Subject: Indoor inspection robot, 50 a year

We read meters and look for faults in power stations and factories, and build our own field equipment. We need an indoor inspection robot that drives taught routes alone, photographs gauges and sends the pictures over the site's wireless network. We want 50 a year.

The floors are dry concrete, with ramps of up to 10 degrees. The robot must pass between cabinets 500 mm apart, turn on the spot in a 900 mm aisle and stay under 1.3 m high. Two people lift it into a van, so 45 kg is the limit. It should do at least 0.9 m/s and stop from full speed within 0.5 m, also loaded and going down a ramp.

It carries a still camera of up to 0.5 kg, whose lens we set by hand anywhere from 700 to 800 mm above the floor, and a 360-degree camera whose lenses sit at 1 m or higher. Both have 1/4-20 tripod sockets. Up to 5 kg of other instruments ride on top.

A patrol lasts 3 hours. Our chargers give 24 V, 4 A through a three-pin XLR plug, and the robot must be ready again in 8 hours with its electronics running. One person must also be able to change the battery on site without tools.

Our staff teach routes by driving it by hand, and must be able to push it when it is dead. It needs an emergency stop that leaves cameras and computer running. It must stop for people, for low objects and at the edge of stairs, whichever way it drives. People lean on things: allow 200 N on the hand control and on the stop button, and 300 N against the front.

Our workshop saws, turns, mills, welds, folds sheet and prints plastics. Local suppliers cast, mould, extrude, cut by laser, coat and make circuit boards.

## Design

**1. What the ramp and the aisle ask**

I estimate 35 kg for the robot, add 5.5 kg of payload and keep 2 kg in hand: 42.5 kg. On 10 degrees that pulls with 42.5 × 9.81 × sin 10° = 72 N. On 204 mm tyres each of two driven wheels needs 72 × 0.102 / 2 = 3.7 N m to stand still, and about 4.2 N m to climb with rolling resistance. The other load cases are 200 N on the joystick, 200 N on the stop button and 300 N on the bumper.

**2. Turning on the spot: two driven wheels and one castor**

- Four driven wheels on the same 336 mm wheelbase must scrub sideways. With friction of 0.7 that takes 0.7 × 417 N × 0.168 m = 49 N m, or about 13 N m a side on a 390 mm track. That is three times what the ramp asks.
- Driven wheels in the middle, with a castor 200 mm away at each end, turn in less room. On a rigid frame the driven wheels then hang about 17 mm in the air at the foot of a ramp.
- Two driven wheels in front and a castor behind always stand on the floor. The rearmost point, the joystick's socket, is 407 mm from the axle's middle, so the robot spins in 815 mm.

**3. Motors beside the batteries**

A motor with bell, brake and encoder is 160 mm long. Two end to end fill the 320 mm frame before any gears are in. I therefore take right-angle wheelchair gearmotors, with the motors lying aft and the batteries between them.

- Torque: 0.36 N m × 32 × 0.6 = 6.9 N m. I rate it at 6 N m, against 4.2 needed.
- Speed: 3,200 / 32 = 100 rpm, or 1.07 m/s.
- Mounting: a 50 mm pilot and four M6 screws on a 32 mm radius. At the 15 N m peak each screw sees 15 / (4 × 0.032) = 117 N.
- Wheel: a 5 mm key on a 17 mm seat. At 15 N m it presses on the aluminium hub with 1,765 N / (15 × 2 mm) = 59 MPa.
- Freewheel: a lever on each gear case lets a dead robot be pushed. A microswitch beside each lever cuts the motors while it is out.

**4. Stopping without pitching forward**

The brake gives 0.12 × 32 = 3.8 N m at the wheel before worm friction, just over the 3.7 N m that the ramp asks. A stronger one would lift the castor. Loaded and going down the ramp I estimate 129 N at the tyres, and the castor lifts there at about 130 N.

Two anti-tip rollers therefore stand 125 mm ahead of the axle, 22 mm off the floor. At the foot of a 10 degree ramp they clear it by about 1 mm.

**5. A frame that keeps both axles in line**

A welded frame pulls out of line as it cools and would need machining afterwards. A frame of slotted 6063 profile bolts together square, and sensors can be moved along it. What must be exact is in the plates. A tab on each edge of the 3 mm floor plate places a 6 mm side plate of 6061, and the side plate carries the gearmotor.

Trailing aft, the castor takes about 94 N, plus 216 N when someone leans on the joystick: 310 N. Pointing forward it takes about 390 N, on a much shorter lever. The bought unit carries 60 kg. It hangs under a 30 × 60 beam, 45 mm behind the centre post.

**6. A joystick that can be leaned on**

The joystick stands 106 mm behind the centre post. A 3 mm tail plate alone would take 200 N × 106 mm = 21 N m. Over an effective width of 150 mm, less 13 mm at the cable hole, that is 103 MPa and about 3 mm of sag. A brace rail, its middle 37 mm above the plate, ties the joystick's post to the deck and stiffens it.

**7. A battery that comes out by hand**

Three hours at an estimated 90 W is 270 Wh. Two 12 V, 15 Ah lead blocks hold 360 Wh, of which I count on 290. Lithium would be lighter, but the mass limit doesn't ask for it, and lead blocks need no cell electronics.

The blocks are strapped to a tray that slides in from the front. Forks at its rear run under two headed pins. Two thumb screws and one plug hold it, and the bumper ahead of it comes off the same way.

**8. Camera heights**

A telescopic mast adds play, and moves both cameras' leads, for a 100 mm range. A fixed 400 mm length of 30 × 30 profile has a slot all the way up. The still camera's bracket clamps in it and sets the lens from 624 to 887 mm. Two plain screws would take a hex key, so the lower one is a hand knob: at 0.5 N m it grips with about 400 N, and friction of 0.15 then holds 60 N. The upper one, too close at 20 mm for a second knob, is left slightly slack in threadlocker and only guides. The 360-degree camera stands on the head, with its lenses at 1,117 mm.

The mast and the instruments stand on a top plate on four posts, so their weight doesn't rest on the box. Six M6 threads in the plate hold the instruments, which a hard stop could otherwise throw off; what overhangs the roof, 18 mm higher, stands on spacers and must come off before the box. The phone, the operator's console, would take up their space, and lies on the roof's rear edge by the joystick.

**9. A cover that lets radio through**

The router stands inside, and a metal box would screen it. Walls and roof are white acrylic, cut by laser and cemented, which needs no mould for 50 boxes. Four screws and the stop button's plug free the box, and it lifts off over the mast.

**10. Seeing people, low objects and stairs**

- A 270-degree laser scanner looks out between the tyres' tops (204 mm) and the top frame (238 mm).
- A depth camera watches the floor ahead.
- A contact edge in front drops the drives when touched. Ending at the side plates, it would leave what lies ahead of a tyre to the depth camera, and a tyre could run onto a foot there. It is therefore 444 mm long, to reach across both tyres, 390 + 52 = 442 mm, and lies on an 8 mm bar that is screwed to the carrier.
- An ultrasonic sensor covers the rear.

**11. Supply, stop and leads**

A 30 A fuse sits on the battery terminal. The contactor switches only the drives, so a stop leaves computer and cameras on. The stop button has two channels: one feeds brakes and contactor, the other holds the driver's enable input.

Power leads run above the batteries. Signal leads rise through three 30 mm holes in the deck. The stop lead parts at a connector just inside the box's rear notch. That connector has no latch, so lifting the box first only stops the robot.

**Making, at 50 a year**

- Profiles and square bar: sawn, drilled and tapped.
- Flat and folded sheet, 5052: cut by laser. Holes close to bends and small threads are made afterwards in jigs.
- Side plates: cut by laser, with the pilot bored, then powder coated.
- Bumper bar: cut by laser from 8 mm 6061, tapped and powder coated.
- Wheel centres: turned, milled and broached from 6061. Hub caps: turned from acetal.
- Castor block and camera standoff: milled and turned from 6061.
- Box: laser-cut acrylic with sawn strips in the corners.
- Control board: FR4, from a circuit board maker.
- Bought: gearmotors, encoders, tyres, castor, rollers, batteries, joystick, driver, switches, sensors, computer, router and cameras.

**Assembly**

1. Press the nuts into the floor plate; add guides, pins, lower rails and corner post.
2. Add the rear rail with centre post and castor beam, then the upper rails.
3. Build each side plate up with its gearmotor and roller, set it on its tab and screw it on.
4. Fit wheels and castor.
5. Add top frame, scanner, tail plate, deck and electronics.
6. Fit joystick, top plate and mast; lower the box and plug in its stop button.
7. Add cameras, then battery pack, then bumper.

For service, the bumper and pack come off by hand, and the box with four screws and a plug.

**Check against the brief**

- 500 mm gap: met, 445 mm over the screw heads.
- 900 mm aisle: met with the present axle, 815 mm; to be worked out again once the axle has moved forward, with room left at both walls.
- Height under 1.3 m: met, 1,142 mm.
- 45 kg: met by estimate, 35 kg; to be weighed.
- 0.9 m/s: met, 1.07 m/s at rated motor speed.
- 10 degree ramp: met on torque. The rollers' 1 mm of clearance is to be tested on site, but 1 mm of wear or squash in the tyres uses it up. The rollers must sit higher; how far has to be worked out with the angle at which they catch the robot.
- Stop within 0.5 m: on the level to be tested, loaded down the ramp missed. I estimate 0.3 m on the level and 0.43 m loaded down the ramp, where the castor has almost no margin: a brake just over its rating, or tall instruments on top, would lift it, and the rollers would have to catch the robot. The axle must move forward to put more load on the castor; how far has to be worked out, as every 10 mm adds 20 mm to the 815 mm it spins in and comes off the 156 − 102 = 54 mm between tyres and bumper.
- Still camera 700 to 800 mm, 360-degree camera over 1 m, tripod threads: met. A hand knob sets the still camera's height.
- 5 kg on top: met, with six M6 threads to fasten the instruments. Counting 100 mm of its width, the 5 mm top plate sees 49 × 136 / 4 / 417 = 4 MPa between its posts.
- 3 hours: to be tested; 290 / 90 = 3.2 h with new blocks. Worn below 270 / 290 = 93% they fall short, so larger ones must go in, or the time to replace them be worked out.
- Ready in 8 hours: to be tested. 11 Ah at 4 − 2 A takes 5.5 h, and about 7 h with the slow end of the charge. A three-pin XLR socket on the right side plate takes the charger's plug.
- Battery change without tools: met, with four thumb screws, two plugs and 8.4 kg of batteries to lift.
- Hand driving and pushing: met, though the knob is only 564 mm up, below a standing adult's knuckles, and every driver stoops. The joystick needs a longer post, with its brace worked out again.
- Emergency stop with computer and cameras live: met.
- 200 N on the joystick: met for the frame, under 103 MPa where 5052-H32 is good for 160; the bought joystick itself is to be tested. 200 N on the stop button: to be tested; it stands 39 mm from the roof's front edge, close to a wall.
- 300 N on the front: met for the bumper. In the middle its 24 × 8 mm bar alone would take it, with 300 × 320 / 4 / 256 = 94 MPa between the side plates. At the ends the carrier's 24 × 3 mm strip, run 56 mm past the side plates, would bend at 300 × 56 / 36 = 467 MPa. The 24 × 8 mm bar sees 300 × 56 / 256 = 66 MPa there, against 240 for 6061-T6, and its screw pulls on the carrier with 195 N, for about 75 MPa. The box's 3 mm front wall would see 300 × 354 / 4 / 438 = 61 MPa even if its whole height shared the load, and acrylic breaks at about 70. It must get ribs or thicker sheet, and then be tested.
- Taught routes, and pictures over the site's network: to be tested.
- People and low objects: to be tested.
- Stairs: forwards to be tested, backwards missed. Nothing sees a drop behind the robot, so reversing is held to 0.4 m/s and routes must keep clear of such edges. Distance sensors under the tail plate must watch the floor behind and beside the castor and drop the drives at an edge; how far out they look has to be worked out from the stopping distance. None of the changes that this list asks for is in the model below yet, and all must be in before a robot is released.

design.py (build123d, millimetres) builds the pieces and their assembly, and ends with product, the parts list, where each made piece names the folder of its shop programs. Its other words: bodies: what moves as one, the first standing still; joins: how the copies of a body hold; joints: a tree, each at 0 in the pose drawn; holds_by: the pair that keeps a setting, or hand, or load; stops: copies that meet at the end of a range; couples: gears, screws, belts and cables; followers: pushed along until they touch; rolls: how it runs on the floor; cables: drawn only; order: each copy with the way it comes from, and how far; show: about six seconds of the product at work; along: threaded on before the wire is fixed; carries: the load of its use; yearly: how many are made in a year; spec: the ratings, loads, sizes and flows of such a product; drives: what moves each axis; tools: tool points with their payload; unit: two parts of one bought reducer or screw. Part 1 of 4:

FILE: design.py
"""Indoor inspection robot: two wheelchair gearmotors and a castor under a white box with a camera mast.

x runs from the drive wheels to the castor, -y is the left side, z = 0 is the floor.
"""
import math
from collections import defaultdict, namedtuple

from build123d import *


X, Y, Z = Vector(1, 0, 0), Vector(0, 1, 0), Vector(0, 0, 1)
LEFT, RIGHT = SIDES = (-1, 1)
ON_BASE = (Align.CENTER, Align.CENTER, Align.MIN)

# Metric screws
PITCH = {3: 0.5, 4: 0.7, 5: 0.8, 6: 1, 8: 1.25, 12: 1.75}
TAP_DRILL = {3: 2.5, 4: 3.3, 5: 4.2, 6: 5, 8: 6.8, 12: 10.2}
CLEAR = {3: 3.4, 4: 4.5, 5: 5.5, 6: 6.6, 8: 9}
RUN_OUT = 3  # pitches of drilled hole under a blind thread
SUNK_HEAD = 2.24  # ISO 10642 head, in thread diameters
TRIPOD_D, TRIPOD_PITCH, STUD_L, TRIPOD_DEPTH = 6.35, 1.27, 4.5, 5.5  # 1/4-20 UNC stud and socket, ISO 1222
SMALL_WASHER_T, WASHER_T, WHEEL_WASHER_T = 0.8, 1.6, 2.5  # ISO 7089: M4, M6 and M12
LEAD_IN = 0.5
SLIP = 0.04  # on a shaft's diameter
PLUG_GRIP = 0.05  # a socket's contacts spring aside by so much

# Slotted profiles: 30 series with 8 mm slots, 20 series with 6 mm slots
BIG, SMALL = 30, 20
Slot = namedtuple("Slot", "opening lip width wall depth")
SLOT = {BIG: Slot(8.2, 2.1, 16.5, 5.3, 9), SMALL: Slot(6.2, 1.6, 11, 3.4, 6)}
CORE = {BIG: 8, SMALL: 5}  # the thread that the core takes
CORE_DEPTH = {BIG: 22, SMALL: 15}
PROFILE_R, PROFILE_WALL = 1.5, 1.8
CORNER_HOLE, CORNER_IN = 3.4, 3.4
HEAD_ROOM, HEAD_SINK = 14, SLOT[BIG].depth  # a counterbore to the slot's floor, so that a screw bears on the core

# Sheet; bends have an inside radius of one thickness, and more in the thickest
THIN, PLATE, THICK = 2, 3, 5
BEND_R = {THIN: 2, PLATE: 3, THICK: 7.5}

# Lower frame
FRAME_W = 320
RAIL_Y = (FRAME_W - BIG) / 2
FLOOR_Z = 45
POST_X, POST_L = 190, 160
FRAME_Z = FLOOR_Z + PLATE
POST_FRONT, POST_BACK = POST_X - BIG / 2, POST_X + BIG / 2
LOWER_Z, UPPER_Z = FRAME_Z + BIG / 2, FRAME_Z + POST_L + BIG / 2
LOWER_FRONT, LOWER_BACK, UPPER_FRONT = 0, 120, -20
POST_DEPTH, POST_END_DEPTH = 10, 19  # threads in the corner post's sides and ends
REAR_X, REAR_Z = POST_FRONT - BIG / 2, UPPER_Z - BIG
FLOOR_FRONT, FLOOR_R = -150, 15
TAB_X, TAB_W, TAB_PLAY = 39, 30, 0.3  # a tab on each edge of the floor plate places a side plate, and so sets both axles in line
FLOOR_SCREW_X = (30, 100)
FLOOR_CUT = ((POST_BACK, 40), (135, FRAME_W / 2))  # the right rear corner has no post, and is cut away
BEAM_Z, BEAM_L = 154, 63
BEAM_CAP_T, BEAM_CAP_PEG, BEAM_CAP_GRIP = 2, 8, 0.05  # the cap on its end; a peg is pressed into each core
BRACKET_LEG, BRACKET_W, BRACKET_T = 28, 20, 4  # cast corner brackets

# Top frame, deck and tail plate
TOP_Z = UPPER_Z + BIG / 2 + SMALL / 2
DECK_Z = TOP_Z + SMALL / 2
DECK_TOP, TAIL_TOP = DECK_Z + THICK, DECK_Z + PLATE
CROSS_L = 360
SIDE_Y = CROSS_L / 2 + SMALL
SIDE_FRONT, SIDE_L = -150, 325
CROSS_X = (SIDE_FRONT + SMALL, 0, SIDE_FRONT + SIDE_L - SMALL)
CORE_X = [x + SMALL / 2 for x in CROSS_X]  # each cross rail's rear core and slot
DECK_FRONT, DECK_BACK, DECK_W, DECK_R = -174, 154, 328, 8
DECK_BOLTS = [(x, s * RAIL_Y) for x in (CORE_X[1] - SMALL, CORE_X[1], CORE_X[2] - SMALL) for s in SIDES]
DECK_SCREWS = [(CORE_X[0], s * 70) for s in SIDES]
TAIL_FRONT, TAIL_W, TAIL_R, TAIL_CORNER = 156, 414, 325, 25
TAIL_BOLTS = [(CORE_X[2], s * RAIL_Y) for s in SIDES]
TAIL_LEAD, TAIL_LEAD_D = (196, -29), 22  # the joystick's plug, 18 across corners, passes before the slit grommet goes in
DECK_LEADS, DECK_LEAD_D = [(112, -95), (112, 95), (-85, 110)], 30

# Wheels
AXLE_X, TYRE_D, TYRE_W = -52, 204, 52
AXLE_Z = TYRE_D / 2
TYRE_OUT, TYRE_SHOULDER, TYRE_CROWN = 3, 13, 3  # how far it overhangs the rim's inner edge; radius and drop of its shoulders
RIM_D, RIM_W, RIM_WALL = 146, 47, 4
FLANGE_D, FLANGE_T, FLANGE_LAND = 154, 3, 6
FACE_Z, WEB_T = 43, 9
HUB_D, HUB_L, NUT_ROOM = 48, 27, 34
WINDOWS, WINDOW_IN, WINDOW_OUT, WINDOW_NARROW, WINDOW_WIDE, WINDOW_R, WINDOW_BEVEL = 5, 38, 61, 13, 38, 6, 4
CAP_D, CAP_H, CAP_R, CAP_WALL = 40, 6, 4, 2.5
CAP_SPIGOT, CAP_SPIGOT_D, CAP_BORE, CAP_SLOT = 10, NUT_ROOM - 0.1, 31, 16  # two slots leave four fingers
BARB, BARB_Z, BARB_RAMP, BARB_LAND, BARB_LEAD = 0.4, 6.5, 0.9, 0.6, 0.8  # height; where it starts; the ramp that lets go; its crest; fall of its lead-in
CATCH_D, CATCH_W = 35.5, 3  # the barbs' groove in the wheel

# Wheelchair gearmotor, 32 : 1; z runs inward from the face that bolts to the side plate
RATIO, WORM_D, WORM_L, WORM_SHAFT_D, GEAR_D, GEAR_FACE, MESH_Z = 32, 18, 36, 12, 64, 16, 36
CENTRES = (GEAR_D + WORM_D) / 2
CASE_W, CASE_T, DRUM_D, BARREL_D, NECK_D = 106, 56, 90, 40, 50
BOSS_D, BOSS_T, PILOT_D, PILOT_T = 80, 14, 50, 5
LID_T, LID_BOSS_D, LID_BOSS_T, LID_EAR_D, LID_EAR_R = 6, 44, 6, 12, 44
MOUNT_R, MOUNT_DEPTH = 32, 12
MOUNT_SCREWS = [(MOUNT_R * math.cos(math.radians(a)), MOUNT_R * math.sin(math.radians(a))) for a in (45, 135, 225, 315)]
LEVER_AT, LEVER_HUB_D, LEVER_HUB_H, LEVER_STEM_D, LEVER_L, LEVER_T, LEVER_SWING = (0, 63, 15), 16, 17, 8, 70, 8, 60  # the freewheel lever, on top of the case
CAM_H, CAM_RISE, CAM_LOBE_D = 7, 1.2, 10  # a lobe on its hub holds a microswitch pressed while the clutch is in
SWITCH_FACE, SWITCH_L, SWITCH_W, SWITCH_T, SWITCH_HOLES, PLUNGER_D, PLUNGER_L = 10, 20, 10, 6.4, 9.5, 2.4, 5

# Its output shaft, in the case's z: wheel seat 17 mm with a DIN 6885 key and an M12 nut
AXLE_D, SEAT_D, SEAT_Z, AXLE_THREAD, AXLE_END, AXLE_RELIEF_D, AXLE_RELIEF_L = 25, 17, -12, 12, -57.5, 9.4, 3.5
SEAT_END = SEAT_Z - HUB_L + 4
Key = namedtuple("Key", "width length in_shaft in_hub")
WHEEL_KEY, WHEEL_KEY_Z = Key(5, 20, 3, 2.3), (SEAT_Z + SEAT_END) / 2

# Its motor and brake, and the encoder behind them
MOTOR_D, MOTOR_L, MOTOR_SHAFT_D, MOTOR_NOSE, BELL_L = 68, 100, 10, 12, 19
TIE_R, BRUSH_Z = 28, 80
MOTOR_PLUG, MOTOR_PLUG_W = (39, 0, 62), 14
BRAKE_PLUG, BRAKE_PLUG_W = (26, 0, 16), 10
BRAKE_D, BRAKE_L, BRAKE_PCD, BRAKE_BORE, BRAKE_HUB_D, BRAKE_HUB_L, BRAKE_DISC, BRAKE_PLATE, BRAKE_GAP = 46, 25, 40, 6, 10.5, 8, 4, 2.5, 0.1
BRAKE_SCREWS = [(BRAKE_PCD / 2 * math.cos(math.radians(a)), BRAKE_PCD / 2 * math.sin(math.radians(a))) for a in (90, 210, 330)]
ENCODER_D, ENCODER_L, ENCODER_FOOT = 30, 16, 2
ENCODER_SCREWS = [(s * 19, 0) for s in SIDES]
MOTOR_X = AXLE_X + CASE_W / 2 + BELL_L
MOTOR_Y, MOTOR_Z = FRAME_W / 2 - MESH_Z, AXLE_Z + CENTRES
BRAKE_X = MOTOR_X + MOTOR_L
ENCODER_X = BRAKE_X + BRAKE_L

# Anti-tip rollers on the side plates' noses; they clear the foot of a 10 degree ramp
ROLLER_X, ROLLER_D, ROLLER_W, ROLLER_CLEAR = -177, 50, 20, 22
ROLLER_Z, SLEEVE_D, SLEEVE_L, NOSE_R = ROLLER_CLEAR + ROLLER_D / 2, 16, 22, 13

# Bumper: a contact edge ahead of the rollers. Its carrier lies between the battery guides, and its ends back onto the side plates' noses
BUMPER_X, BUMPER_BACK, BUMPER_H, BUMPER_LEAF, BUMPER_PLAY = -205, -108, 33, 196, 0.3
BUMPER_SCREWS = [(-130, s * 80) for s in SIDES]
BUMPER_WINDOW_X, BUMPER_WINDOW_L, BUMPER_WINDOW_W = -155, 64, 128
EDGE_Z, EDGE_L, EDGE_H, EDGE_T, EDGE_END_R = 69, 444, 22, 15, 12
EDGE_SOCKET_Y, EDGE_SOCKET_D = 113, 8
BUMPER_BAR_L, BUMPER_BAR_T, BUMPER_BAR_SCREW_Y = 440, 8, 80  # between carrier and edge; it carries the edge's ends ahead of the tyres
EDGE_X = BUMPER_X - PLATE - BUMPER_BAR_T

# Side plates, in x and z
SIDE_T, SIDE_R, SIDE_LOW, NOSE_X = 6, 7, ROLLER_Z - NOSE_R, BUMPER_X + BUMPER_PLAY
SIDE_NOSE = [(-20, 236), (-20, 186), (-46, 160), (-104, 160), (-116, 96), (NOSE_X, FRAME_Z + BUMPER_H), (NOSE_X, FRAME_Z),
             (ROLLER_X - NOSE_R, SIDE_LOW), (ROLLER_X + NOSE_R, SIDE_LOW), (FLOOR_FRONT, FLOOR_Z)]
SIDE_TAIL = {LEFT: [(174, FLOOR_Z), (174, 206), (132, 206), (132, 186), (76, 186), (76, 236)],
             RIGHT: [(134, FLOOR_Z), (134, 148), (168, 148), (186, 166), (186, 236)]}
LOWER_SCREW_X, UPPER_SCREW_X = (15, 62), (-5, 60)
SIDE_SCREWS = [*((x, LOWER_Z) for x in LOWER_SCREW_X), *((x, UPPER_Z) for x in UPPER_SCREW_X)]
SIDE_WINDOW, SIDE_WINDOW_L, SIDE_WINDOW_H = (138, 94), 64, 22  # on the left, for the driver's sockets
LEAD_WINDOW, LEAD_WINDOW_L, LEAD_WINDOW_H = (101, 190), 46, 36  # on the right, for the isolator's leads
SIDE_FACE = FRAME_W / 2 + SIDE_T
SIDE_THREADS = [("strap", 5), ("isolator", 4), ("fuse", 4), ("inlet screws", 3)]

# Motor driver on the left, in its strap; isolator, charging socket and its fuse on the right.
# ISO 13854: the isolator's knob is a hand's gap (100) from the tyre, and socket and fuse well over a finger's (25)
DRIVER_X, DRIVER_Z, DRIVER_L, DRIVER_H, DRIVER_T = 137, 127, 72, 142, 35
DRIVER_SCREWS = [(DRIVER_X, 116), (DRIVER_X, 178)]
DRIVER_SOCKET_X = (116, 130, 144, 158)  # left motor, right motor, serial line, joystick
PLUG_L, PLUG_W, PLUG_H, PLUG_RING_D, PLUG_RING_T = 22, 26, 9, 44, 11
DRIVER_SOCKET_Y = FRAME_W / 2 - 5
BAND_Z, BAND_H, BAND_EAR_H, BAND_FOOT, BAND_EAR, BAND_PLAY = 84, 40, 72, 22, 28, 1.5
BAND_SCREW = (DRIVER_X - DRIVER_L / 2 - 15, BAND_Z)
BAND_EAR_Z = (61, 80, 111)
ISOLATOR_AT, ISOLATOR_W, ISOLATOR_T, ISOLATOR_FOOT = (156, 192), 50, 32, 4
ISOLATOR_SCREWS = [(s * 31, 0) for s in SIDES]
ISOLATOR_STUDS = [(s * 8, ISOLATOR_W / 2, 18) for s in SIDES]
INLET_AT, INLET_HOLE, INLET_W, INLET_H, INLET_FLANGE, INLET_DEEP = (110, 93), 24, 26, 31, 2, 22  # XLR socket, D-size panel hole
INLET_SCREWS = [(s * 9.5, -s * 12) for s in SIDES]
HOLDER_AT, HOLDER_L, HOLDER_W, HOLDER_T, HOLDER_TAB = (128, 224), 34, 22, 15, 3  # the charging fuse's screw
HOLDER_LEADS = [(-8 - HOLDER_L, s * 6, HOLDER_T / 2) for s in SIDES]
CONTACTOR_Y, CONTACTOR_W, CONTACTOR_T, CONTACTOR_H, CONTACTOR_DROP = 66, 36, 30, 38, 10
CONTACTOR_SCREWS = [(s * 11, 0) for s in SIDES]
CONTACTOR_STUDS = [(s * 9, -28, 0) for s in SIDES]

# Twin-wheel castor
SWIVEL_X, TRAIL, CASTOR_D, CASTOR_W, CASTOR_TREAD = 250, 34, 100, 52, 17
STEM_D, STEM_L, STEM_HEX, STEM_HEX_H, KINGPIN_L = 12, 15, 19, 5, 40
HOOD_W, HOOD_T, HOOD_TILT, CASTOR_PLAY = 44, 3, 30, 0.3
BLOCK_T, BLOCK_SINK, BLOCK_SINK_D = 16, 10, 11
CASTOR_H = BEAM_Z - BIG - BLOCK_T
BLOCK_SCREW_X = (215, 231)
SWEEP_R = 100  # the floor plate's cut-out about the swivel

# Batteries, as far aft as the castor's sweep lets them stand
BATTERY_L, BATTERY_W, BATTERY_H = 98, 151, 95
BATTERY_X = (5, 5 + BATTERY_L)
TRAY_X = sum(BATTERY_X) / 2
TERMINAL_X, TERMINAL_Y, TERMINAL_H = 33, 60, 3
PAD_T, PAD_SQUEEZE, PAD_IN = 5, 1.5, 4
TRAY_TOP = FRAME_Z + THIN
BATTERY_Z = TRAY_TOP + PAD_T - PAD_SQUEEZE
BATTERY_TOP = BATTERY_Z + BATTERY_H
STRAP_W, BATTERY_PLAY, STRAP_HOLE_Y, TRAY_W = 30, 1.5, 91, 200
STRAP_STUDS = [(x, s * STRAP_HOLE_Y) for x in BATTERY_X for s in SIDES]
FUSE_W, FUSE_L, FUSE_H, FUSE_X, LUG_L, LUG_D, LUG_T, SPRING_WASHER_T = 24, 14, 12, 24, 12, 7, 1, 1.2
TERMINAL_D, BOOT_BORE, BOOT_D, BOOT_H, BOOT_L, BOOT_WALL = 14, 13.5, 18, 14, 16, 2

# The pack's tray is a drawer with an ear at each corner. The rear ears fork round two headed pins, which centre it, stop it and hold it down
TRAY_FRONT, TRAY_BACK, TRAY_R, LIP_H, LIP_W, LIP_RELIEF, TRAY_WALL_H = -100, 180, 4, 24, 120, 3, 92
EAR_Y, THUMB_X, PIN_X, PIN_D, PIN_HEAD_D, FORK_PLAY, FORK_MOUTH = 82, -85, 162, 10, 16, 0.4, 22
THUMB_SCREWS, TRAY_PINS = ([(x, s * EAR_Y) for s in SIDES] for x in (THUMB_X, PIN_X))
CLINCH_NUTS, CLINCH_HOLE = THUMB_SCREWS + TRAY_PINS + BUMPER_SCREWS, 6.4  # M5 self-clinching nuts in the floor plate
GUIDE_Y, GUIDE_W, GUIDE_BACK, GUIDE_FLARE, GUIDE_FLARE_L = TRAY_W / 2 + 1, 24, 118, 14, 44
GUIDE_SCREWS = [(x, GUIDE_Y + GUIDE_W / 2) for x in (-100, 100)]
HANDLE_Z, HANDLE_SPAN, HANDLE_W, HANDLE_OUT, HANDLE_GRIP = 78, 94, 18, 38, 11
LINK_Y, LINK_Z, LINK_L, LINK_W, LINK_T, LINK_NOSE, LINK_POLES = 8, 118, 48, 36, 16, 15, 18  # the two-pole 50 A connector on the tray's wall
LINK_BARREL_D, LINK_BARREL_L = 7.5, 22  # the pockets of its two crimped contacts
LINK_STUDS = [(30 + s * 9.5, 0) for s in SIDES]  # in line, in the wall between the poles

# Laser scanner; its plane lies between the tyres' tops and the top frame
SCANNER_X, SCANNER_Z, SCANNER_W, SCANNER_H, SCANNER_BASE = -155, 163, 50, 70, 36
SCANNER_SCREWS = [(SCANNER_X, s * 17) for s in SIDES]
SCANNER_SOCKETS = [(12, SCANNER_W / 2, z) for z in (10, 24)]  # supply, Ethernet
HANGER_X, HANGER_W, HANGER_TIP, GUARD_X, GUARD_H = -100, 92, -131, -33, 30
HANGER_SCREWS = [(CORE_X[0], s * 36) for s in SIDES]

# A depth camera on the scanner's guard watches the floor and all under the scan plane
DEPTH_X, DEPTH_Z, DEPTH_W, DEPTH_H, DEPTH_T, DEPTH_GRIP = SCANNER_X + GUARD_X - PLATE / 2, 181, 48, 22, 18, 15
DEPTH_SCREWS = [(s * 18, 0) for s in SIDES]

# An ultrasonic sensor on the centre post, under the tail plate, watches the scanner's blind sector
SONAR_Z, SONAR_W, SONAR_H, SONAR_T, SONAR_FACE_D = 228, 26, 24, 20, 16
SONAR_SCREWS = [(0, s * 20) for s in SIDES]

# Box
BOX_W, BOX_H, WALL_T, ROOF_T, OPENING = 360, 300, 3, 8, 184
NOTCH_W, NOTCH_H, CUT_R = 70, 182, 2
STRIP = 10
FOOT_L, FOOT_W = 280, 40
FOOT_SCREW_X, FOOT_SCREW_Y = 125, SIDE_Y - SMALL / 2
FOOT_SCREWS = [(a * FOOT_SCREW_X, b * FOOT_SCREW_Y) for a in SIDES for b in SIDES]
WALL_H, INSIDE = BOX_H - ROOF_T, BOX_W / 2 - WALL_T
ROOF_Z = TAIL_TOP + WALL_H

# The stop button stands on the roof beyond the mast, its head 600 above the floor; a pocket leaves it 5 mm of panel
STOP_AT, STOP_HOLE, STOP_H, STOP_NUT_Z, STOP_PANEL, STOP_POCKET_D = (-141, 90), 22.3, 39, 2, 5, 42
STOP_BLOCK_Z, STOP_BLOCK_L = -33, 38
ROOF_CLIP_W, ROOF_CLIP_T, ROOF_LEAD_X, ROOF_LEAD_Y = 16, 2.5, 160, 140  # its lead runs under the roof, clear of the tower
ROOF_CLIPS = [((-60, ROOF_LEAD_Y), X), ((100, ROOF_LEAD_Y), X), ((ROOF_LEAD_X, 30), -Y)]
COUPLER_D, COUPLER_L, COUPLER_NOSE_D, COUPLER_NOSE, COUPLER_Z = 12, 30, 8, 8, 320  # and parts from the frame's lead at an upright connector, just inside the notch

# Tower and mast
TOWER, TOWER_L = 68, 275
TOWER_POSTS = [(a * TOWER, b * TOWER) for a in SIDES for b in SIDES]
TOP_PLATE_W, TOP_PLATE_R = 186, 14
INSTRUMENT_SCREWS = [(x, y) for x in (10, 70) for y in (-40, 0, 40)]  # M6 threads for what rides on top
MAST_Z = DECK_TOP + TOWER_L + THICK
MAST_X, MAST_L = -47, 400
MAST_BACK = MAST_X + BIG / 2
MAST_LEAD, MAST_LEAD_D = (-76, 30), 20
GUSSET_LEG, GUSSET_T, GUSSET_W, GUSSET_WEB, GUSSET_RISE, GUSSET_HOLE = 45, 5, 24, 3, 30, 37
GUSSET_SCREWS = [(MAST_X, s * (BIG / 2 + GUSSET_HOLE)) for s in SIDES]
HEAD_Z, HEAD_L, HEAD_ARM, HEAD_SCREW_Z = 971, 113, 31, (883, 920)
STANDOFF_X, STANDOFF_D, STANDOFF_L, STANDOFF_DEPTH = -51, 12, 44, 10
SET_SCREW_L, TRIPOD_DRILL = 12.7, 5.1  # its stud is a steel set screw, threaded from end to end
SPHERE_W, SPHERE_T, SPHERE_H, SPHERE_LENS_Z = 46, 24, 127, 102
SHELF_Z, SHELF_L, SHELF_DROP, SHELF_SCREW_Z = 770, 48, 52, (732, 752)  # the drop reaches below the knob, so that the bracket lands first
SLIDE_L, SLIDE_Z = 36, sum(SHELF_SCREW_Z) / 2
SLIDE_THREADS = [z - SLIDE_Z for z in SHELF_SCREW_Z]
CAMERA_X, CAMERA_T, CAMERA_W, CAMERA_H = -4, 36, 104, 58
LENS_Y, LENS_D, LENS_L, GRIP_W, GRIP_OUT = 5, 52, 46, 30, 14
CAMERA_PORT = (-CAMERA_T / 2, 29, 20)  # USB
PHONE_AT, PHONE_W, PHONE_L, PHONE_T, PHONE_PAD_T = (136, 0), 68, 142, 8, 1.5  # on the roof, by the joystick

# Joystick
STICK_POST_X, STICK_POST_L = 250, 181
STICK_PLATE_Z = TAIL_TOP + STICK_POST_L
STICK_PLATE_FRONT, STICK_PLATE_BACK, STICK_PLATE_WIDE, STICK_PLATE_NARROW = 186, 345, 70, 42
STICK_PLATE_SPARE = 223  # an open hole ahead of the post
BRACE_Z, BRACE_L = 298, 100
BRACE_POST_X = STICK_POST_X - BIG - BRACE_L
BRACE_POST_L = BRACE_Z + BIG / 2 - DECK_TOP
JOINT_OUTLINE = [(214, 285), (264, 285), (264, 340), (236, 340), (214, 311)]  # joining plates, in x and z
JOINT_SCREWS = [(226, BRACE_Z), (STICK_POST_X, 322)]
POD_X, POD_Z = 311, STICK_PLATE_Z + THICK
POD_SCREW_X = (-14, 14)
POD_ROWS = [  # x from the stick, half width, underside, top, corner radius
    (-124, 10, 70, 79, 4), (-120, 18, 66, 82, 7), (-111, 24, 60, 83, 9), (-96, 27, 54, 81, 10), (-80, 29, 46, 77, 11), (-64, 31, 36, 72, 12),
    (-48, 34, 23, 67, 13), (-32, 37, 8, 62, 14), (-16, 39, 2, 59, 15), (0, 39, 2, 57, 16), (14, 36, 2, 56, 16), (26, 29, 3, 54, 16),
    (34, 19, 6, 50, 14), (38, 8, 14, 42, 7)]
KEYPAD_AT, KEYPAD_SLOPE, KEYPAD_L, KEYPAD_W = (-76, 0, 76.5), 15, 62, 36
PIVOT_Z, GAITER_D, GAITER_TOP, SKIRT_D, SKIRT_Z, KNOB_D, KNOB_TOP, STICK_SWING = 50, 44, 66, 39, 74, 15, 117, 18
PORT_D, PORT_Z, PORT_X = 26, 15, 44
POD_SEAM, POD_SEAM_W = (0, 0, 40), 1.2  # between its two shells; it slopes with the keypad

# P-clips for 4 mm leads: two on the mast's right side, one on the rear rail; a larger one on the brace rail holds the stop lead's socket
LEAD_D, P_CLIP_W, P_CLIP_T, P_CLIP_ARM, P_CLIP_END, P_CLIP_LEGS = 4, 10, 1.2, 8, 5, 2.6
P_CLIP_REACH = LEAD_D / 2 + P_CLIP_ARM
MAST_CLIP_Z, REAR_CLIP_Y = (660, 915), 18

# Electronics on the deck. A socket: the way it faces, its x and y on that face, and its plug; a screw terminal has none
Case = namedtuple("Case", "x y length width height sockets")
Plug = namedtuple("Plug", "name width height length lead")
ETHERNET, USB, BARREL = Plug("Ethernet plug", 13, 11, 24, 5), Plug("USB plug", 15, 8, 25, 4), Plug("Supply plug", 10, 10, 30, 3.5)
COMPUTER = Case(-90, 0, 140, 104, 46, {"supply": (-Y, -25, 0, BARREL), "scanner": (Y, -35, 0, ETHERNET), "depth camera": (Y, -12, 0, USB), "router": (Y, 55, 0, ETHERNET),
                                       "board": (X, 0, -38, USB), "360 camera": (X, 0, 19, USB), "still camera": (X, 0, 39, USB)})
ROUTER = Case(70, 138, 84, 50, 26, {"lan": (Z, -24, 0, ETHERNET), "supply": (Z, 20, 0, BARREL)})
CONVERTER_12V = Case(-133, -138, 56, 44, 22, {"in": (Z, 18, -14, None), "out": (Z, 18, 14, None), "second out": (Z, -18, 14, None)})
CONVERTER_5V = CONVERTER_12V._replace(x=-56)
FUSE_BLOCK = Case(52, -118, 48, 44, 30, {"plus": (Z, 0, 11, None), "minus": (Z, 16, -11, None), "board": (Z, 16, 11, None), "12 V": (Z, 0, -11, None), "5 V": (Z, -16, -11, None)})
CUT_OFF = Case(-20, -95, 50, 30, 28, {"in": (Z, -16, 0, None), "minus": (Z, 0, 0, None), "out": (Z, 16, 0, None)})
EAR_L, EAR_T, SOCKET_OUT = 10, 3, 5
BOARD_X, BOARD_L, BOARD_W, BOARD_T, BOARD_R, BOARD_LIFT, BOARD_HOLE = 61, 76, 100, 1.6, 3, 10, 3.2
BOARD_Z, NANO_X = DECK_TOP + BOARD_LIFT, -13
BOARD_SCREWS = [(a * 33, b * 45) for a in SIDES for b in SIDES]
BOARD_PLUGS = {  # about the board's middle; no two are of the same series and number of ways
    "supply": (-23, -43), "levers": (-7.5, -43), "left brake": (7, -43), "driver": (20, -43), "stop": (-18, 43), "right brake": (-2, 43), "contactor": (14, 43),
    "left encoder": (31, -28), "rear sensor": (31, -12), "inhibit": (31, 0), "bumper": (31, 12), "right encoder": (31, 28)}


def ears(case):
    """Where the two screws of a case on the deck stand."""
    return [(case.x + s * (case.length + EAR_L) / 2, case.y) for s in SIDES]


def socket_foot(case, name):
    """Where a socket stands on its case, and the way it faces."""
    way, x, y, _ = case.sockets[name]
    return Vector(x + way.X * case.length / 2, y + way.Y * case.width / 2, (1 + way.Z) * case.height / 2), way


def socket_plane(case, name):
    """At a socket's mouth; z points out of it, and x along the plug's width."""
    foot, way = socket_foot(case, name)
    return Plane(foot + way * SOCKET_OUT, x_dir=Y if way.X else X, z_dir=way)


CASE_SCREWS = [point for case in (COMPUTER, ROUTER, CONVERTER_12V, CONVERTER_5V, FUSE_BLOCK, CUT_OFF) for point in ears(case)]
BOARD_POSTS = [(BOARD_X + x, y) for x, y in BOARD_SCREWS]

# Middle lines of the bent pieces, in their own x and z
TRAY_END = BATTERY_L + BATTERY_PLAY + THIN / 2
TRAY_PATH = [(-TRAY_END, TRAY_WALL_H), (-TRAY_END, THIN / 2), (TRAY_END, THIN / 2), (TRAY_END, LIP_H)]
TRAY_WALL_X = TRAY_X - TRAY_END - THIN / 2
WALL_STUDS = {5: [(s * HANDLE_SPAN / 2, HANDLE_Z) for s in SIDES], 3: [(LINK_Y + along, LINK_Z + up) for along, up in LINK_STUDS]}  # in y and z
STRAP_LEG, STRAP_H = BATTERY_W / 2 + BATTERY_PLAY + PLATE / 2, PAD_T - PAD_SQUEEZE + BATTERY_H + PLATE / 2
STRAP_PATH = [(-TRAY_W / 2, PLATE / 2), (-STRAP_LEG, PLATE / 2), (-STRAP_LEG, STRAP_H), (STRAP_LEG, STRAP_H), (STRAP_LEG, PLATE / 2), (TRAY_W / 2, PLATE / 2)]
BAND_LEG, BAND_OUT = DRIVER_L / 2 + THIN / 2, DRIVER_T + THIN / 2
BAND_PATH = [(-BAND_LEG - BAND_FOOT, THIN / 2), (-BAND_LEG, THIN / 2), (-BAND_LEG, BAND_OUT), (BAND_LEG + BAND_PLAY, BAND_OUT),
             (BAND_LEG + BAND_PLAY, THIN / 2 - SIDE_T), (BAND_LEG + BAND_EAR, THIN / 2 - SIDE_T)]
BAND_EAR_FROM, BAND_EAR_MIDDLE = BAND_PATH[-2][0] + 2.5 * THIN, (BAND_EAR_Z[0] + BAND_EAR_Z[-1]) / 2 - BAND_Z
HANGER_H = TOP_Z - SMALL / 2 - SCANNER_Z - PLATE / 2
HANGER_TAPER = (3 * PLATE, HANGER_H - 3 * PLATE)  # the web widens between these heights
HANGER_PATH = [(GUARD_X, GUARD_H), (GUARD_X, -PLATE / 2), (HANGER_X - SCANNER_X, -PLATE / 2), (HANGER_X - SCANNER_X, HANGER_H), (HANGER_TIP - SCANNER_X, HANGER_H)]
BUMPER_PATH = [(BUMPER_X - PLATE / 2, BUMPER_H), (BUMPER_X - PLATE / 2, PLATE / 2), (BUMPER_BACK, PLATE / 2)]
BUMPER_WING_Z = 3 * PLATE  # its ends begin above the bend
HEAD_PATH = [(THICK / 2, -HEAD_L), (THICK / 2, -THICK / 2), (-HEAD_ARM, -THICK / 2)]
SHELF_PATH = [(PLATE / 2, -SHELF_DROP), (PLATE / 2, -PLATE / 2), (SHELF_L, -PLATE / 2)]


# ---------------------------------------------------------------- features


def bore(start, way, d, depth):
    """Takes a round hole out of the piece being built."""
    with Locations(Plane(start, z_dir=way)):
        Cylinder(d / 2, depth, align=ON_BASE, mode=Mode.SUBTRACT)


def sink(start, way, d, outer):
    """A 90-degree countersink or lead-in at the mouth of a hole."""
    with Locations(Plane(start, z_dir=way)):
        Cone(outer / 2, d / 2, (outer - d) / 2, align=ON_BASE, mode=Mode.SUBTRACT)


def seat(start, way, d, depth):
    """A bore with a lead-in."""
    bore(start, way, d, depth)
    sink(start, way, d, d + 2 * LEAD_IN)


def tapped(start, way, m, depth):
    """A blind metric thread over its drilled hole."""
    bore(start, way, m, depth)
    bore(start, way, TAP_DRILL[m], depth + RUN_OUT * PITCH[m])


def holes(points, d):
    """Round holes in the sketch being drawn."""
    with Locations(*points):
        Circle(d / 2, mode=Mode.SUBTRACT)


def half_section(points):
    """The outline of a turned piece, as radius and z."""
    with BuildSketch(Plane.XZ) as section:
        Polygon(*points, align=None)
    return section.sketch


def fold_section(path, thickness):
    """The edge of a bent sheet, in x and z, along its middle line."""
    with BuildSketch(Plane.XZ) as section:
        with BuildLine():
            FilletPolyline(*path, radius=BEND_R[thickness] + thickness / 2)
        trace(line_width=thickness)
    return section.sketch


def hub_keyway(key, d, low, length):
    with Locations((0, 0, low)):
        Box(d / 2 + key.in_hub, key.width, length, align=(Align.MIN, Align.CENTER, Align.MIN), mode=Mode.SUBTRACT)


def shaft_keyway(key, d, z):
    """The tool that a closed keyway on a shaft's +x side is cut with."""
    with BuildSketch(Plane((d / 2 - key.in_shaft, 0, z), x_dir=Z, z_dir=X)) as slot:
        SlotOverall(key.length, key.width)
    return slot.sketch


# ---------------------------------------------------------------- slotted profiles, along z


def profile_section(cell, cells=1):
    """One or two cells side by side along x. The 20 x 40 has closed edges."""
    opening, lip, width, wall, depth = SLOT[cell]
    floor = width / 2 - (depth - wall)
    half = [(opening / 2, 1), (opening / 2, -lip), (width / 2, -lip), (width / 2, -wall), (floor, -depth)]
    cores = [cell * (k - (cells - 1) / 2) for k in range(cells)]
    slots = [Location((x, s * cell / 2), 90 - 90 * s) for x in cores for s in SIDES]
    if (cell, cells) != (SMALL, 2):
        slots += [Location((s * cells * cell / 2, 0), -90 * s) for s in SIDES]
    with BuildSketch() as section:
        RectangleRounded(cells * cell, cell, PROFILE_R)
        with Locations(*slots):
            Polygon(*[(-x, y) for x, y in half], *half[::-1], align=None, mode=Mode.SUBTRACT)
        holes([(x, 0) for x in cores], TAP_DRILL[CORE[cell]])
        if cell == BIG:
            holes([(a * (cells * cell / 2 - CORNER_IN), b * (cell / 2 - CORNER_IN)) for a in SIDES for b in SIDES], CORNER_HOLE)
        if cells == 2:  # the hollow between the cells
            side = [(depth, -floor), (depth, floor), (wall, width / 2), (-wall, width / 2)]
            Polygon(*side, *[(-x, -y) for x, y in side], align=None, mode=Mode.SUBTRACT)
            Rectangle(cell - width - 2 * PROFILE_WALL, cell - 2 * PROFILE_WALL, mode=Mode.SUBTRACT)
    return section.sketch


# taps: (x of the core, 0 or 1 for the end); across: (z, thread) of a hole along x; through: (x, z, thread) of a hole along y
Bar = namedtuple("Bar", "cell cells length taps across through", defaults=((), (), ()))
FOOT_TAP, BOTH_TAPS = [(0, 0)], [(0, 0), (0, 1)]
LOWER_RAIL = Bar(BIG, 1, LOWER_BACK - LOWER_FRONT)
UPPER_RAIL = Bar(BIG, 1, POST_BACK - UPPER_FRONT, across=[(POST_X - UPPER_FRONT, 8)])
REAR_RAIL = Bar(BIG, 1, FRAME_W, across=[(FRAME_W / 2 + y, 6) for y in (-RAIL_Y, 0, RAIL_Y)])
CENTRE_POST = Bar(BIG, 1, DECK_Z - BEAM_Z + BIG, [(0, 1)], [(BIG / 2, 8), (1.5 * BIG, 8)])
CASTOR_BEAM = Bar(BIG, 2, BEAM_L, [(s * BIG / 2, 0) for s in SIDES])
SIDE_RAIL = Bar(SMALL, 2, SIDE_L, across=[(x - SIDE_FRONT, 5) for x in CORE_X])
CROSS_RAIL = Bar(SMALL, 2, CROSS_L, [(SMALL / 2, end) for end in (0, 1)], through=[(a * SMALL / 2, CROSS_L / 2 + b * RAIL_Y, 6) for a in SIDES for b in SIDES])
TOWER_POST = Bar(SMALL, 1, TOWER_L, BOTH_TAPS)
MAST = Bar(BIG, 1, MAST_L, FOOT_TAP)
JOYSTICK_POST = Bar(BIG, 1, STICK_POST_L, BOTH_TAPS)
BRACE_RAIL = Bar(BIG, 1, BRACE_L, FOOT_TAP)
BRACE_POST = Bar(BIG, 1, BRACE_POST_L, FOOT_TAP, [(BRACE_Z - DECK_TOP, 8)])


def profile(bar):
    wide = bar.cell * bar.cells
    with BuildPart() as piece:
        extrude(profile_section(bar.cell, bar.cells), amount=bar.length, dir=Z)
        for x, end in bar.taps:
            bore((x, 0, end * bar.length), -Z if end else Z, CORE[bar.cell], CORE_DEPTH[bar.cell])
        for z, m in bar.across:
            bore((-wide / 2, 0, z), X, CLEAR[m], wide)
            if bar.cell == BIG:
                bore((-wide / 2, 0, z), X, HEAD_ROOM, HEAD_SINK)
        for x, z, m in bar.through:
            bore((x, -bar.cell / 2, z), Y, CLEAR[m], bar.cell)
    return piece.part


def make_lower_rail():
    return profile(LOWER_RAIL)


def make_upper_rail():
    return profile(UPPER_RAIL)


def make_rear_rail():
    return profile(REAR_RAIL)


def make_centre_post():
    return profile(CENTRE_POST)


def make_castor_beam():
    return profile(CASTOR_BEAM)


def make_side_rail():
    return profile(SIDE_RAIL)


def make_cross_rail():
    return profile(CROSS_RAIL)


def make_tower_post():
    return profile(TOWER_POST)


def make_mast():
    return profile(MAST)


def make_joystick_post():
    return profile(JOYSTICK_POST)


def make_brace_rail():
    return profile(BRACE_RAIL)


def make_brace_post():
    return profile(BRACE_POST)


def make_corner_post():
    """Plain square bar, on the left; the driver's strap is screwed to its side."""
    with BuildPart() as bar:
        with BuildSketch():
            RectangleRounded(BIG, BIG, PROFILE_R)
        extrude(amount=POST_L)
        tapped((0, 0, 0), Z, 8, POST_END_DEPTH)
        tapped((0, 0, POST_L), -Z, 8, POST_END_DEPTH)
        tapped((-BIG / 2, 0, REAR_Z - FRAME_Z), X, 6, POST_DEPTH)
        for z in BAND_EAR_Z:
            tapped((0, -BIG / 2, z - FRAME_Z), Y, 6, POST_DEPTH)
    return bar.part


def make_corner_block():
    """On the right it joins the upper rail and the rear rail."""
    with BuildPart() as block:
        with BuildSketch():
            RectangleRounded(BIG, BIG, PROFILE_R)
        extrude(amount=BIG)
        tapped((0, 0, BIG), -Z, 8, POST_END_DEPTH)
        tapped((-BIG / 2, 0, BIG / 2), X, 6, POST_DEPTH)
    return block.part


def gusset_section():
    inner = GUSSET_RISE - GUSSET_WEB * math.sqrt(2)
    with BuildSketch() as section:
        Polygon((0, 0), (GUSSET_LEG, 0), (GUSSET_LEG, GUSSET_T), (GUSSET_RISE, GUSSET_T), (GUSSET_T, GUSSET_RISE), (GUSSET_T, GUSSET_LEG), (0, GUSSET_LEG), align=None)
        Polygon((GUSSET_T, GUSSET_T), (inner, GUSSET_T), (GUSSET_T, inner), align=None, mode=Mode.SUBTRACT)
        fillet(section.vertices(), 1)
    return section.sketch


def make_gusset():
    """A slice of a braced angle profile; its legs lie along x and y."""
    with BuildPart() as gusset:
        extrude(gusset_section(), amount=GUSSET_W / 2, both=True)
        bore((GUSSET_HOLE, 0, 0), Y, CLEAR[6], GUSSET_T)
        bore((0, GUSSET_HOLE, 0), X, CLEAR[6], GUSSET_T)
    return gusset.part


# ---------------------------------------------------------------- flat plates


def make_floor_plate():
    with BuildPart() as plate:
        with BuildSketch() as plan:
            Polygon((FLOOR_FRONT, -FRAME_W / 2), (POST_BACK, -FRAME_W / 2), *FLOOR_CUT, (FLOOR_FRONT, FRAME_W / 2), align=None)
            holes([(SWIVEL_X, 0)], 2 * SWEEP_R)
            fillet([v for v in plan.vertices() if v.X < POST_FRONT or abs(v.Y) < RAIL_Y], FLOOR_R)
            fillet(plan.vertices().group_by(Axis.X)[-1].sort_by(Axis.Y)[0], PROFILE_R)
            tab = [(-TAB_W / 2, 0), (TAB_W / 2, 0), (TAB_W / 2, SIDE_T - 2), (TAB_W / 2 - 1, SIDE_T - 1), (1 - TAB_W / 2, SIDE_T - 1), (-TAB_W / 2, SIDE_T - 2)]
            with Locations(*[Location((TAB_X, s * FRAME_W / 2), 90 - 90 * s) for s in SIDES]):
                Polygon(*tab, align=None)
            holes([(POST_X, -RAIL_Y)], CLEAR[8])
            holes([(x, s * RAIL_Y) for x in FLOOR_SCREW_X for s in SIDES], CLEAR[6])
            holes([(x, s * y) for x, y in GUIDE_SCREWS for s in SIDES], CLEAR[5])
            holes(CLINCH_NUTS, CLINCH_HOLE)
        extrude(amount=PLATE)
    return plate.part


def make_battery_guide():
    """The right one; turned over, it is the left. Its flare centres the tray before that passes the gear cases."""
    with BuildPart() as guide:
        with BuildSketch() as plan:
            front, outer = FLOOR_FRONT + PLATE, GUIDE_Y + GUIDE_W
            Polygon((front, GUIDE_Y + GUIDE_FLARE), (front + GUIDE_FLARE_L, GUIDE_Y), (GUIDE_BACK, GUIDE_Y), (GUIDE_BACK, outer), (front, outer), align=None)
            fillet(plan.vertices(), PLATE)
            holes(GUIDE_SCREWS, 5)  # tapped
        extrude(amount=THICK)
    return guide.part


def make_deck():
    with BuildPart() as deck:
        with BuildSketch():
            with Locations((DECK_FRONT, 0)):
                RectangleRounded(DECK_BACK - DECK_FRONT, DECK_W, DECK_R, align=(Align.MIN, Align.CENTER))
            holes(DECK_BOLTS, CLEAR[6])
            holes(DECK_SCREWS + TOWER_POSTS, CLEAR[5])
            holes([(BRACE_POST_X, 0)], CLEAR[8])
            holes(DECK_LEADS, DECK_LEAD_D)
            holes(CASE_SCREWS, 4)  # tapped
            holes(BOARD_POSTS, 3)  # tapped
        extrude(amount=THICK)
    return deck.part


def make_tail_plate():
    """Its edge is an arc about the middle of the axle."""
    with BuildPart() as plate:
        with BuildSketch() as plan:
            with Locations((AXLE_X, 0)):
                Circle(TAIL_R)
            with Locations((TAIL_FRONT, 0)):
                Rectangle(TAIL_R, TAIL_W, align=(Align.MIN, Align.CENTER), mode=Mode.INTERSECT)
            fillet(plan.vertices().group_by(Axis.X)[1], TAIL_CORNER)
            fillet(plan.vertices().group_by(Axis.X)[0], PLATE)
            holes(TAIL_BOLTS, CLEAR[6])
            holes([(POST_X, 0), (STICK_POST_X, 0)], CLEAR[8])
            holes([TAIL_LEAD], TAIL_LEAD_D)
        extrude(amount=PLATE)
    return plate.part


def make_top_plate():
    with BuildPart() as plate:
        with BuildSketch():
            RectangleRounded(TOP_PLATE_W, TOP_PLATE_W, TOP_PLATE_R)
            holes(TOWER_POSTS, CLEAR[5])
            holes([(MAST_X, 0)], CLEAR[8])
            holes(GUSSET_SCREWS, CLEAR[6])
            holes([MAST_LEAD], MAST_LEAD_D)
            holes(INSTRUMENT_SCREWS, 6)  # tapped
        extrude(amount=THICK)
        for x, y in TOWER_POSTS:
            sink((x, y, THICK), -Z, CLEAR[5], SUNK_HEAD * 5)
    return plate.part


def make_joystick_plate():
    with BuildPart() as plate:
        with BuildSketch() as plan:
            Polygon((STICK_PLATE_FRONT, -STICK_PLATE_WIDE / 2), (STICK_PLATE_BACK, -STICK_PLATE_NARROW / 2),
                    (STICK_PLATE_BACK, STICK_PLATE_NARROW / 2), (STICK_PLATE_FRONT, STICK_PLATE_WIDE / 2), align=None)
            fillet(plan.vertices(), 2 * PLATE)
            holes([(STICK_POST_X, 0)], CLEAR[8])
            holes([(STICK_POST_X - BIG / 2 - GUSSET_HOLE, 0), (STICK_PLATE_SPARE, 0)], CLEAR[6])
            holes([(POD_X + x, 0) for x in POD_SCREW_X], CLEAR[5])
        extrude(amount=THICK)
    return plate.part


def make_joining_plate():
    with BuildPart() as plate:
        with BuildSketch() as plan:
            Polygon(*JOINT_OUTLINE, align=None)
            fillet(plan.vertices(), PLATE)
            holes(JOINT_SCREWS, CLEAR[6])
        extrude(amount=PLATE)
    return plate.part


def make_battery_pad():
    """Closed-cell foam; the straps press the batteries 30 % into it."""
    with BuildPart() as pad:
        with BuildSketch():
            RectangleRounded(2 * (BATTERY_L - PAD_IN), BATTERY_W - 2 * PAD_IN, PAD_IN)
        extrude(amount=PAD_T)
    return pad.part


# ---------------------------------------------------------------- bent sheet


def tray_floor():
    """The tray's flat part with its four ears; wall and lip fold up between them."""
    front, back, pin, fork = TRAY_FRONT - TRAY_X, TRAY_BACK - TRAY_X, PIN_X - TRAY_X, (PIN_D + FORK_PLAY) / 2
    root, gap, side = TRAY_END - 2.5 * THIN, LIP_W / 2 + LIP_RELIEF, TRAY_W / 2
    mouth = [(back, EAR_Y - FORK_MOUTH / 2), (pin + fork, EAR_Y - fork), (pin, EAR_Y - fork), (pin, EAR_Y + fork), (pin + fork, EAR_Y + fork), (back, EAR_Y + FORK_MOUTH / 2)]
    half = [(-root, gap), (front, gap), (front, side), (back - 3 * TRAY_R, side), (back, side - TRAY_R), *mouth[::-1], (back, gap), (root, gap)]
    with BuildSketch() as plan:
        Polygon(*half[::-1], *[(x, -y) for x, y in half], align=None)
        fillet(plan.vertices().group_by(Axis.X)[0], TRAY_R)
        fillet(plan.vertices().group_by(Axis.X)[-1], 1.5)
        with Locations(*[(pin + FORK_PLAY / 2 + fork / 2, s * EAR_Y) for s in SIDES]):
            SlotOverall(3 * fork, 2 * fork, mode=Mode.SUBTRACT)
        holes([(x - TRAY_X, y) for x, y in THUMB_SCREWS], CLEAR[6])
    return plan.sketch


def make_battery_tray():
    """A lip behind, a wall in front for handle and connector, and holes for flush self-clinching studs."""
    with BuildPart() as tray:
        extrude(fold_section(TRAY_PATH, THIN), amount=LIP_W / 2, both=True)
        extrude(tray_floor(), amount=THIN, dir=Z)
        for x, y in STRAP_STUDS:
            bore((x - TRAY_X, y, 0), Z, 5, THIN)
        for m, points in WALL_STUDS.items():
            for y, z in points:
                bore((TRAY_WALL_X - TRAY_X, y, z - FRAME_Z), X, m, THIN)
    return tray.part


def make_battery_strap():
    with BuildPart() as strap:
        extrude(fold_section(STRAP_PATH, PLATE), amount=STRAP_W / 2, both=True)
        for s in SIDES:
            bore((s * STRAP_HOLE_Y, 0, 0), Z, CLEAR[5], PLATE)
    return strap.part


def make_driver_strap():
    """z points away from the side plate; the tall ear lies on the corner post."""
    with BuildPart() as strap:
        extrude(fold_section(BAND_PATH, THIN), amount=BAND_H / 2, both=True)
        with BuildSketch(Plane.XY.offset(-SIDE_T)):
            with Locations((BAND_EAR_FROM, BAND_EAR_MIDDLE)):
                RectangleRounded(BAND_PATH[-1][0] - BAND_EAR_FROM, BAND_EAR_H, THIN, align=(Align.MIN, Align.CENTER))
        extrude(amount=THIN)
        for z in BAND_EAR_Z:
            bore((POST_X - DRIVER_X, z - BAND_Z, -SIDE_T), Z, CLEAR[6], THIN)
        bore((BAND_SCREW[0] - DRIVER_X, 0, 0), Z, CLEAR[5], THIN)
    return strap.part


def make_scanner_bracket():
    """A C whose web lies in the scanner's blind sector; its toe is bent up as a guard, to just under the scanner's window."""
    low, high = HANGER_TAPER
    half = [(SCANNER_W / 2, -PLATE), (SCANNER_W / 2, low), (HANGER_W / 2, high), (HANGER_W / 2, HANGER_H + PLATE)]
    with BuildPart() as bracket:
        extrude(fold_section(HANGER_PATH, PLATE), amount=HANGER_W / 2, both=True)
        with BuildSketch(Plane.YZ):
            Polygon(*half, *[(-y, z) for y, z in half[::-1]], align=None)
        extrude(amount=HANGER_W, both=True, mode=Mode.INTERSECT)
        with Locations(*[(GUARD_X, s * HANGER_W / 2, 0) for s in SIDES]):  # the guard is as wide as the scanner
            Box(2 * PLATE, HANGER_W - SCANNER_W, GUARD_H, align=ON_BASE, mode=Mode.SUBTRACT)
        for x, y in SCANNER_SCREWS:
            bore((x - SCANNER_X, y, 0), -Z, CLEAR[4], PLATE)
        for x, y in HANGER_SCREWS:
            bore((x - SCANNER_X, y, HANGER_H - PLATE / 2), Z, CLEAR[5], PLATE)
        for y, z in DEPTH_SCREWS:
            bore((DEPTH_X - SCANNER_X, y, DEPTH_Z + z - SCANNER_Z), X, 3, PLATE)  # tapped
    return bracket.part


def bumper_cutouts():
    """In its flat leaf."""
    with BuildSketch() as cutouts:
        with Locations((BUMPER_WINDOW_X, 0)):
            RectangleRounded(BUMPER_WINDOW_L, BUMPER_WINDOW_W, SIDE_R)
        with Locations(*BUMPER_SCREWS):
            Circle(CLEAR[5] / 2)
    return cutouts.sketch


def make_bumper_carrier():
    """A leaf on the floor plate, bent up in front to a face as wide as the side plates."""
    with BuildPart() as carrier:
        extrude(fold_section(BUMPER_PATH, PLATE), amount=BUMPER_LEAF / 2, both=True)
        with BuildSketch(Plane.YZ.offset(BUMPER_X)):
            with Locations((0, BUMPER_WING_Z)):
                RectangleRounded(2 * SIDE_FACE, BUMPER_H - BUMPER_WING_Z, PLATE, align=(Align.CENTER, Align.MIN))
        extrude(amount=-PLATE)
        extrude(bumper_cutouts(), amount=PLATE, dir=Z, mode=Mode.SUBTRACT)
        bore((BUMPER_X, EDGE_SOCKET_Y, EDGE_Z - FRAME_Z), -X, EDGE_SOCKET_D + 1, PLATE)
        for s in SIDES:
            bore((BUMPER_X, s * BUMPER_BAR_SCREW_Y, EDGE_Z - FRAME_Z), -X, CLEAR[5], PLATE)
    return carrier.part

def make_head_bracket():
    """Its origin is on the mast's rear face, level with its top."""
    with BuildPart() as bracket:
        extrude(fold_section(HEAD_PATH, THICK), amount=BIG / 2, both=True)
        for z in HEAD_SCREW_Z:
            bore((0, 0, z - HEAD_Z), X, CLEAR[6], THICK)
        bore((STANDOFF_X - MAST_BACK, 0, 0), -Z, CLEAR[6], THICK)
    return bracket.part


def make_camera_bracket():
    with BuildPart() as bracket:
        extrude(fold_section(SHELF_PATH, PLATE), amount=BIG / 2, both=True)
        for z in SHELF_SCREW_Z:
            bore((0, 0, z - SHELF_Z), X, CLEAR[6], PLATE)
        bore((CAMERA_X - MAST_BACK, 0, 0), -Z, CLEAR[6], PLATE)
    return bracket.part


# ---------------------------------------------------------------- the box, of cemented acrylic


def make_roof():
    with BuildPart() as roof:
        with BuildSketch():
            Rectangle(BOX_W, BOX_W)
            RectangleRounded(OPENING, OPENING, CUT_R, mode=Mode.SUBTRACT)
            holes([STOP_AT], STOP_HOLE)
        extrude(amount=ROOF_T)
        bore((*STOP_AT, 0), Z, STOP_POCKET_D, ROOF_T - STOP_PANEL)
    return roof.part


def wall(width, notch=False):
    """y runs up from the lower edge, z through the sheet."""
    with BuildPart() as panel:
        with BuildSketch():
            Rectangle(width, WALL_H, align=(Align.CENTER, Align.MIN))
            if notch:
                RectangleRounded(NOTCH_W, 2 * NOTCH_H, CUT_R, mode=Mode.SUBTRACT)
        extrude(amount=WALL_T)
    return panel.part


def make_left_wall():
    return wall(BOX_W)


def make_right_wall():
    return wall(BOX_W)


def make_front_wall():
    return wall(2 * INSIDE)


def make_rear_wall():
    return wall(2 * INSIDE, notch=True)


def make_corner_strip():
    with BuildPart() as strip:
        Box(STRIP, STRIP, WALL_H, align=ON_BASE)
    return strip.part


def make_batten():
    with BuildPart() as batten:
        Box(STRIP, STRIP, FOOT_L, align=ON_BASE)
    return batten.part


def make_box_foot():
    """y runs outward from the batten's inner edge."""
    with BuildPart() as foot:
        with BuildSketch():
            RectangleRounded(FOOT_L, FOOT_W, CUT_R, align=(Align.CENTER, Align.MIN))
            holes([(s * FOOT_SCREW_X, FOOT_SCREW_Y - INSIDE + STRIP) for s in SIDES], CLEAR[4])
        extrude(amount=WALL_T)
    return foot.part


# ---------------------------------------------------------------- side plates, wheels and small machined pieces


def side_plate_holes(side):
    """Each kind of hole as the plate's outer face shows it."""
    seen = lambda points: [(-side * x, z) for x, z in points]
    return {
        "pilot": seen([(AXLE_X, AXLE_Z)]),
        "case": seen([(AXLE_X + x, AXLE_Z + z) for x, z in MOUNT_SCREWS]),
        "rail": seen(SIDE_SCREWS),
        "roller": seen([(ROLLER_X, ROLLER_Z)]),
        "driver": seen(DRIVER_SCREWS if side == LEFT else []),
        "strap": seen([BAND_SCREW] if side == LEFT else []),
        "isolator": seen([(ISOLATOR_AT[0] + x, ISOLATOR_AT[1] + z) for z, x in ISOLATOR_SCREWS] if side == RIGHT else []),
        "inlet": seen([INLET_AT] if side == RIGHT else []),
        "inlet screws": seen([(INLET_AT[0] - x, INLET_AT[1] + z) for x, z in INLET_SCREWS] if side == RIGHT else []),
        "fuse": seen([HOLDER_AT] if side == RIGHT else []),
    }


def side_plate_outline(side):
    with BuildSketch() as outline:
        Polygon(*SIDE_NOSE, *SIDE_TAIL[side], align=None)
        fillet(outline.vertices(), SIDE_R)
        with Locations((TAB_X, FLOOR_Z)):  # it sits on the floor plate's tab
            RectangleRounded(TAB_W + TAB_PLAY, 2 * PLATE, 0.3, mode=Mode.SUBTRACT)
        if side == LEFT:
            with Locations(SIDE_WINDOW):
                RectangleRounded(SIDE_WINDOW_L, SIDE_WINDOW_H, SIDE_R, mode=Mode.SUBTRACT)
        else:
            with Locations(LEAD_WINDOW):
                RectangleRounded(LEAD_WINDOW_L, LEAD_WINDOW_H, SIDE_R, mode=Mode.SUBTRACT)
            mirror(about=Plane.YZ, mode=Mode.REPLACE)
    return outline.sketch


def side_plate(side):
    """y is up, z runs outward from the rails."""
    places = side_plate_holes(side)
    with BuildPart() as plate:
        extrude(side_plate_outline(side), amount=SIDE_T, dir=Z)
        for kind, d in (("pilot", PILOT_D), ("case", CLEAR[6]), ("rail", CLEAR[6]), ("roller", CLEAR[8]), ("driver", CLEAR[4]), ("inlet", INLET_HOLE), *SIDE_THREADS):
            for x, y in places[kind]:
                bore((x, y, 0), Z, d, SIDE_T)
        for x, y in places["rail"]:
            sink((x, y, SIDE_T), -Z, CLEAR[6], SUNK_HEAD * 6)
    return plate.part


def make_left_side_plate():
    return side_plate(LEFT)


def make_right_side_plate():
    return side_plate(RIGHT)


def make_bumper_bar():
    """x = 0 is its back, which lies on the carrier's face."""
    with BuildPart() as bar:
        with BuildSketch(Plane.YZ):
            RectangleRounded(BUMPER_BAR_L, BUMPER_H - BUMPER_WING_Z, PLATE)
        extrude(amount=-BUMPER_BAR_T)
        for s in SIDES:
            bore((0, s * BUMPER_BAR_SCREW_Y, 0), -X, 5, BUMPER_BAR_T)  # tapped
        bore((0, EDGE_SOCKET_Y, 0), -X, EDGE_SOCKET_D + 1, BUMPER_BAR_T)
    return bar.part


def wheel_windows():
    """The windows between the spokes; a spoke lies on +x, over the keyway."""
    with BuildSketch() as one:
        Polygon((WINDOW_IN, -WINDOW_NARROW / 2), (WINDOW_OUT, -WINDOW_WIDE / 2), (WINDOW_OUT, WINDOW_WIDE / 2), (WINDOW_IN, WINDOW_NARROW / 2), align=None)
        fillet(one.vertices(), WINDOW_R)
    with BuildSketch() as windows:
        with PolarLocations(0, WINDOWS, 180 / WINDOWS):
            add(one.sketch)
    return windows.sketch
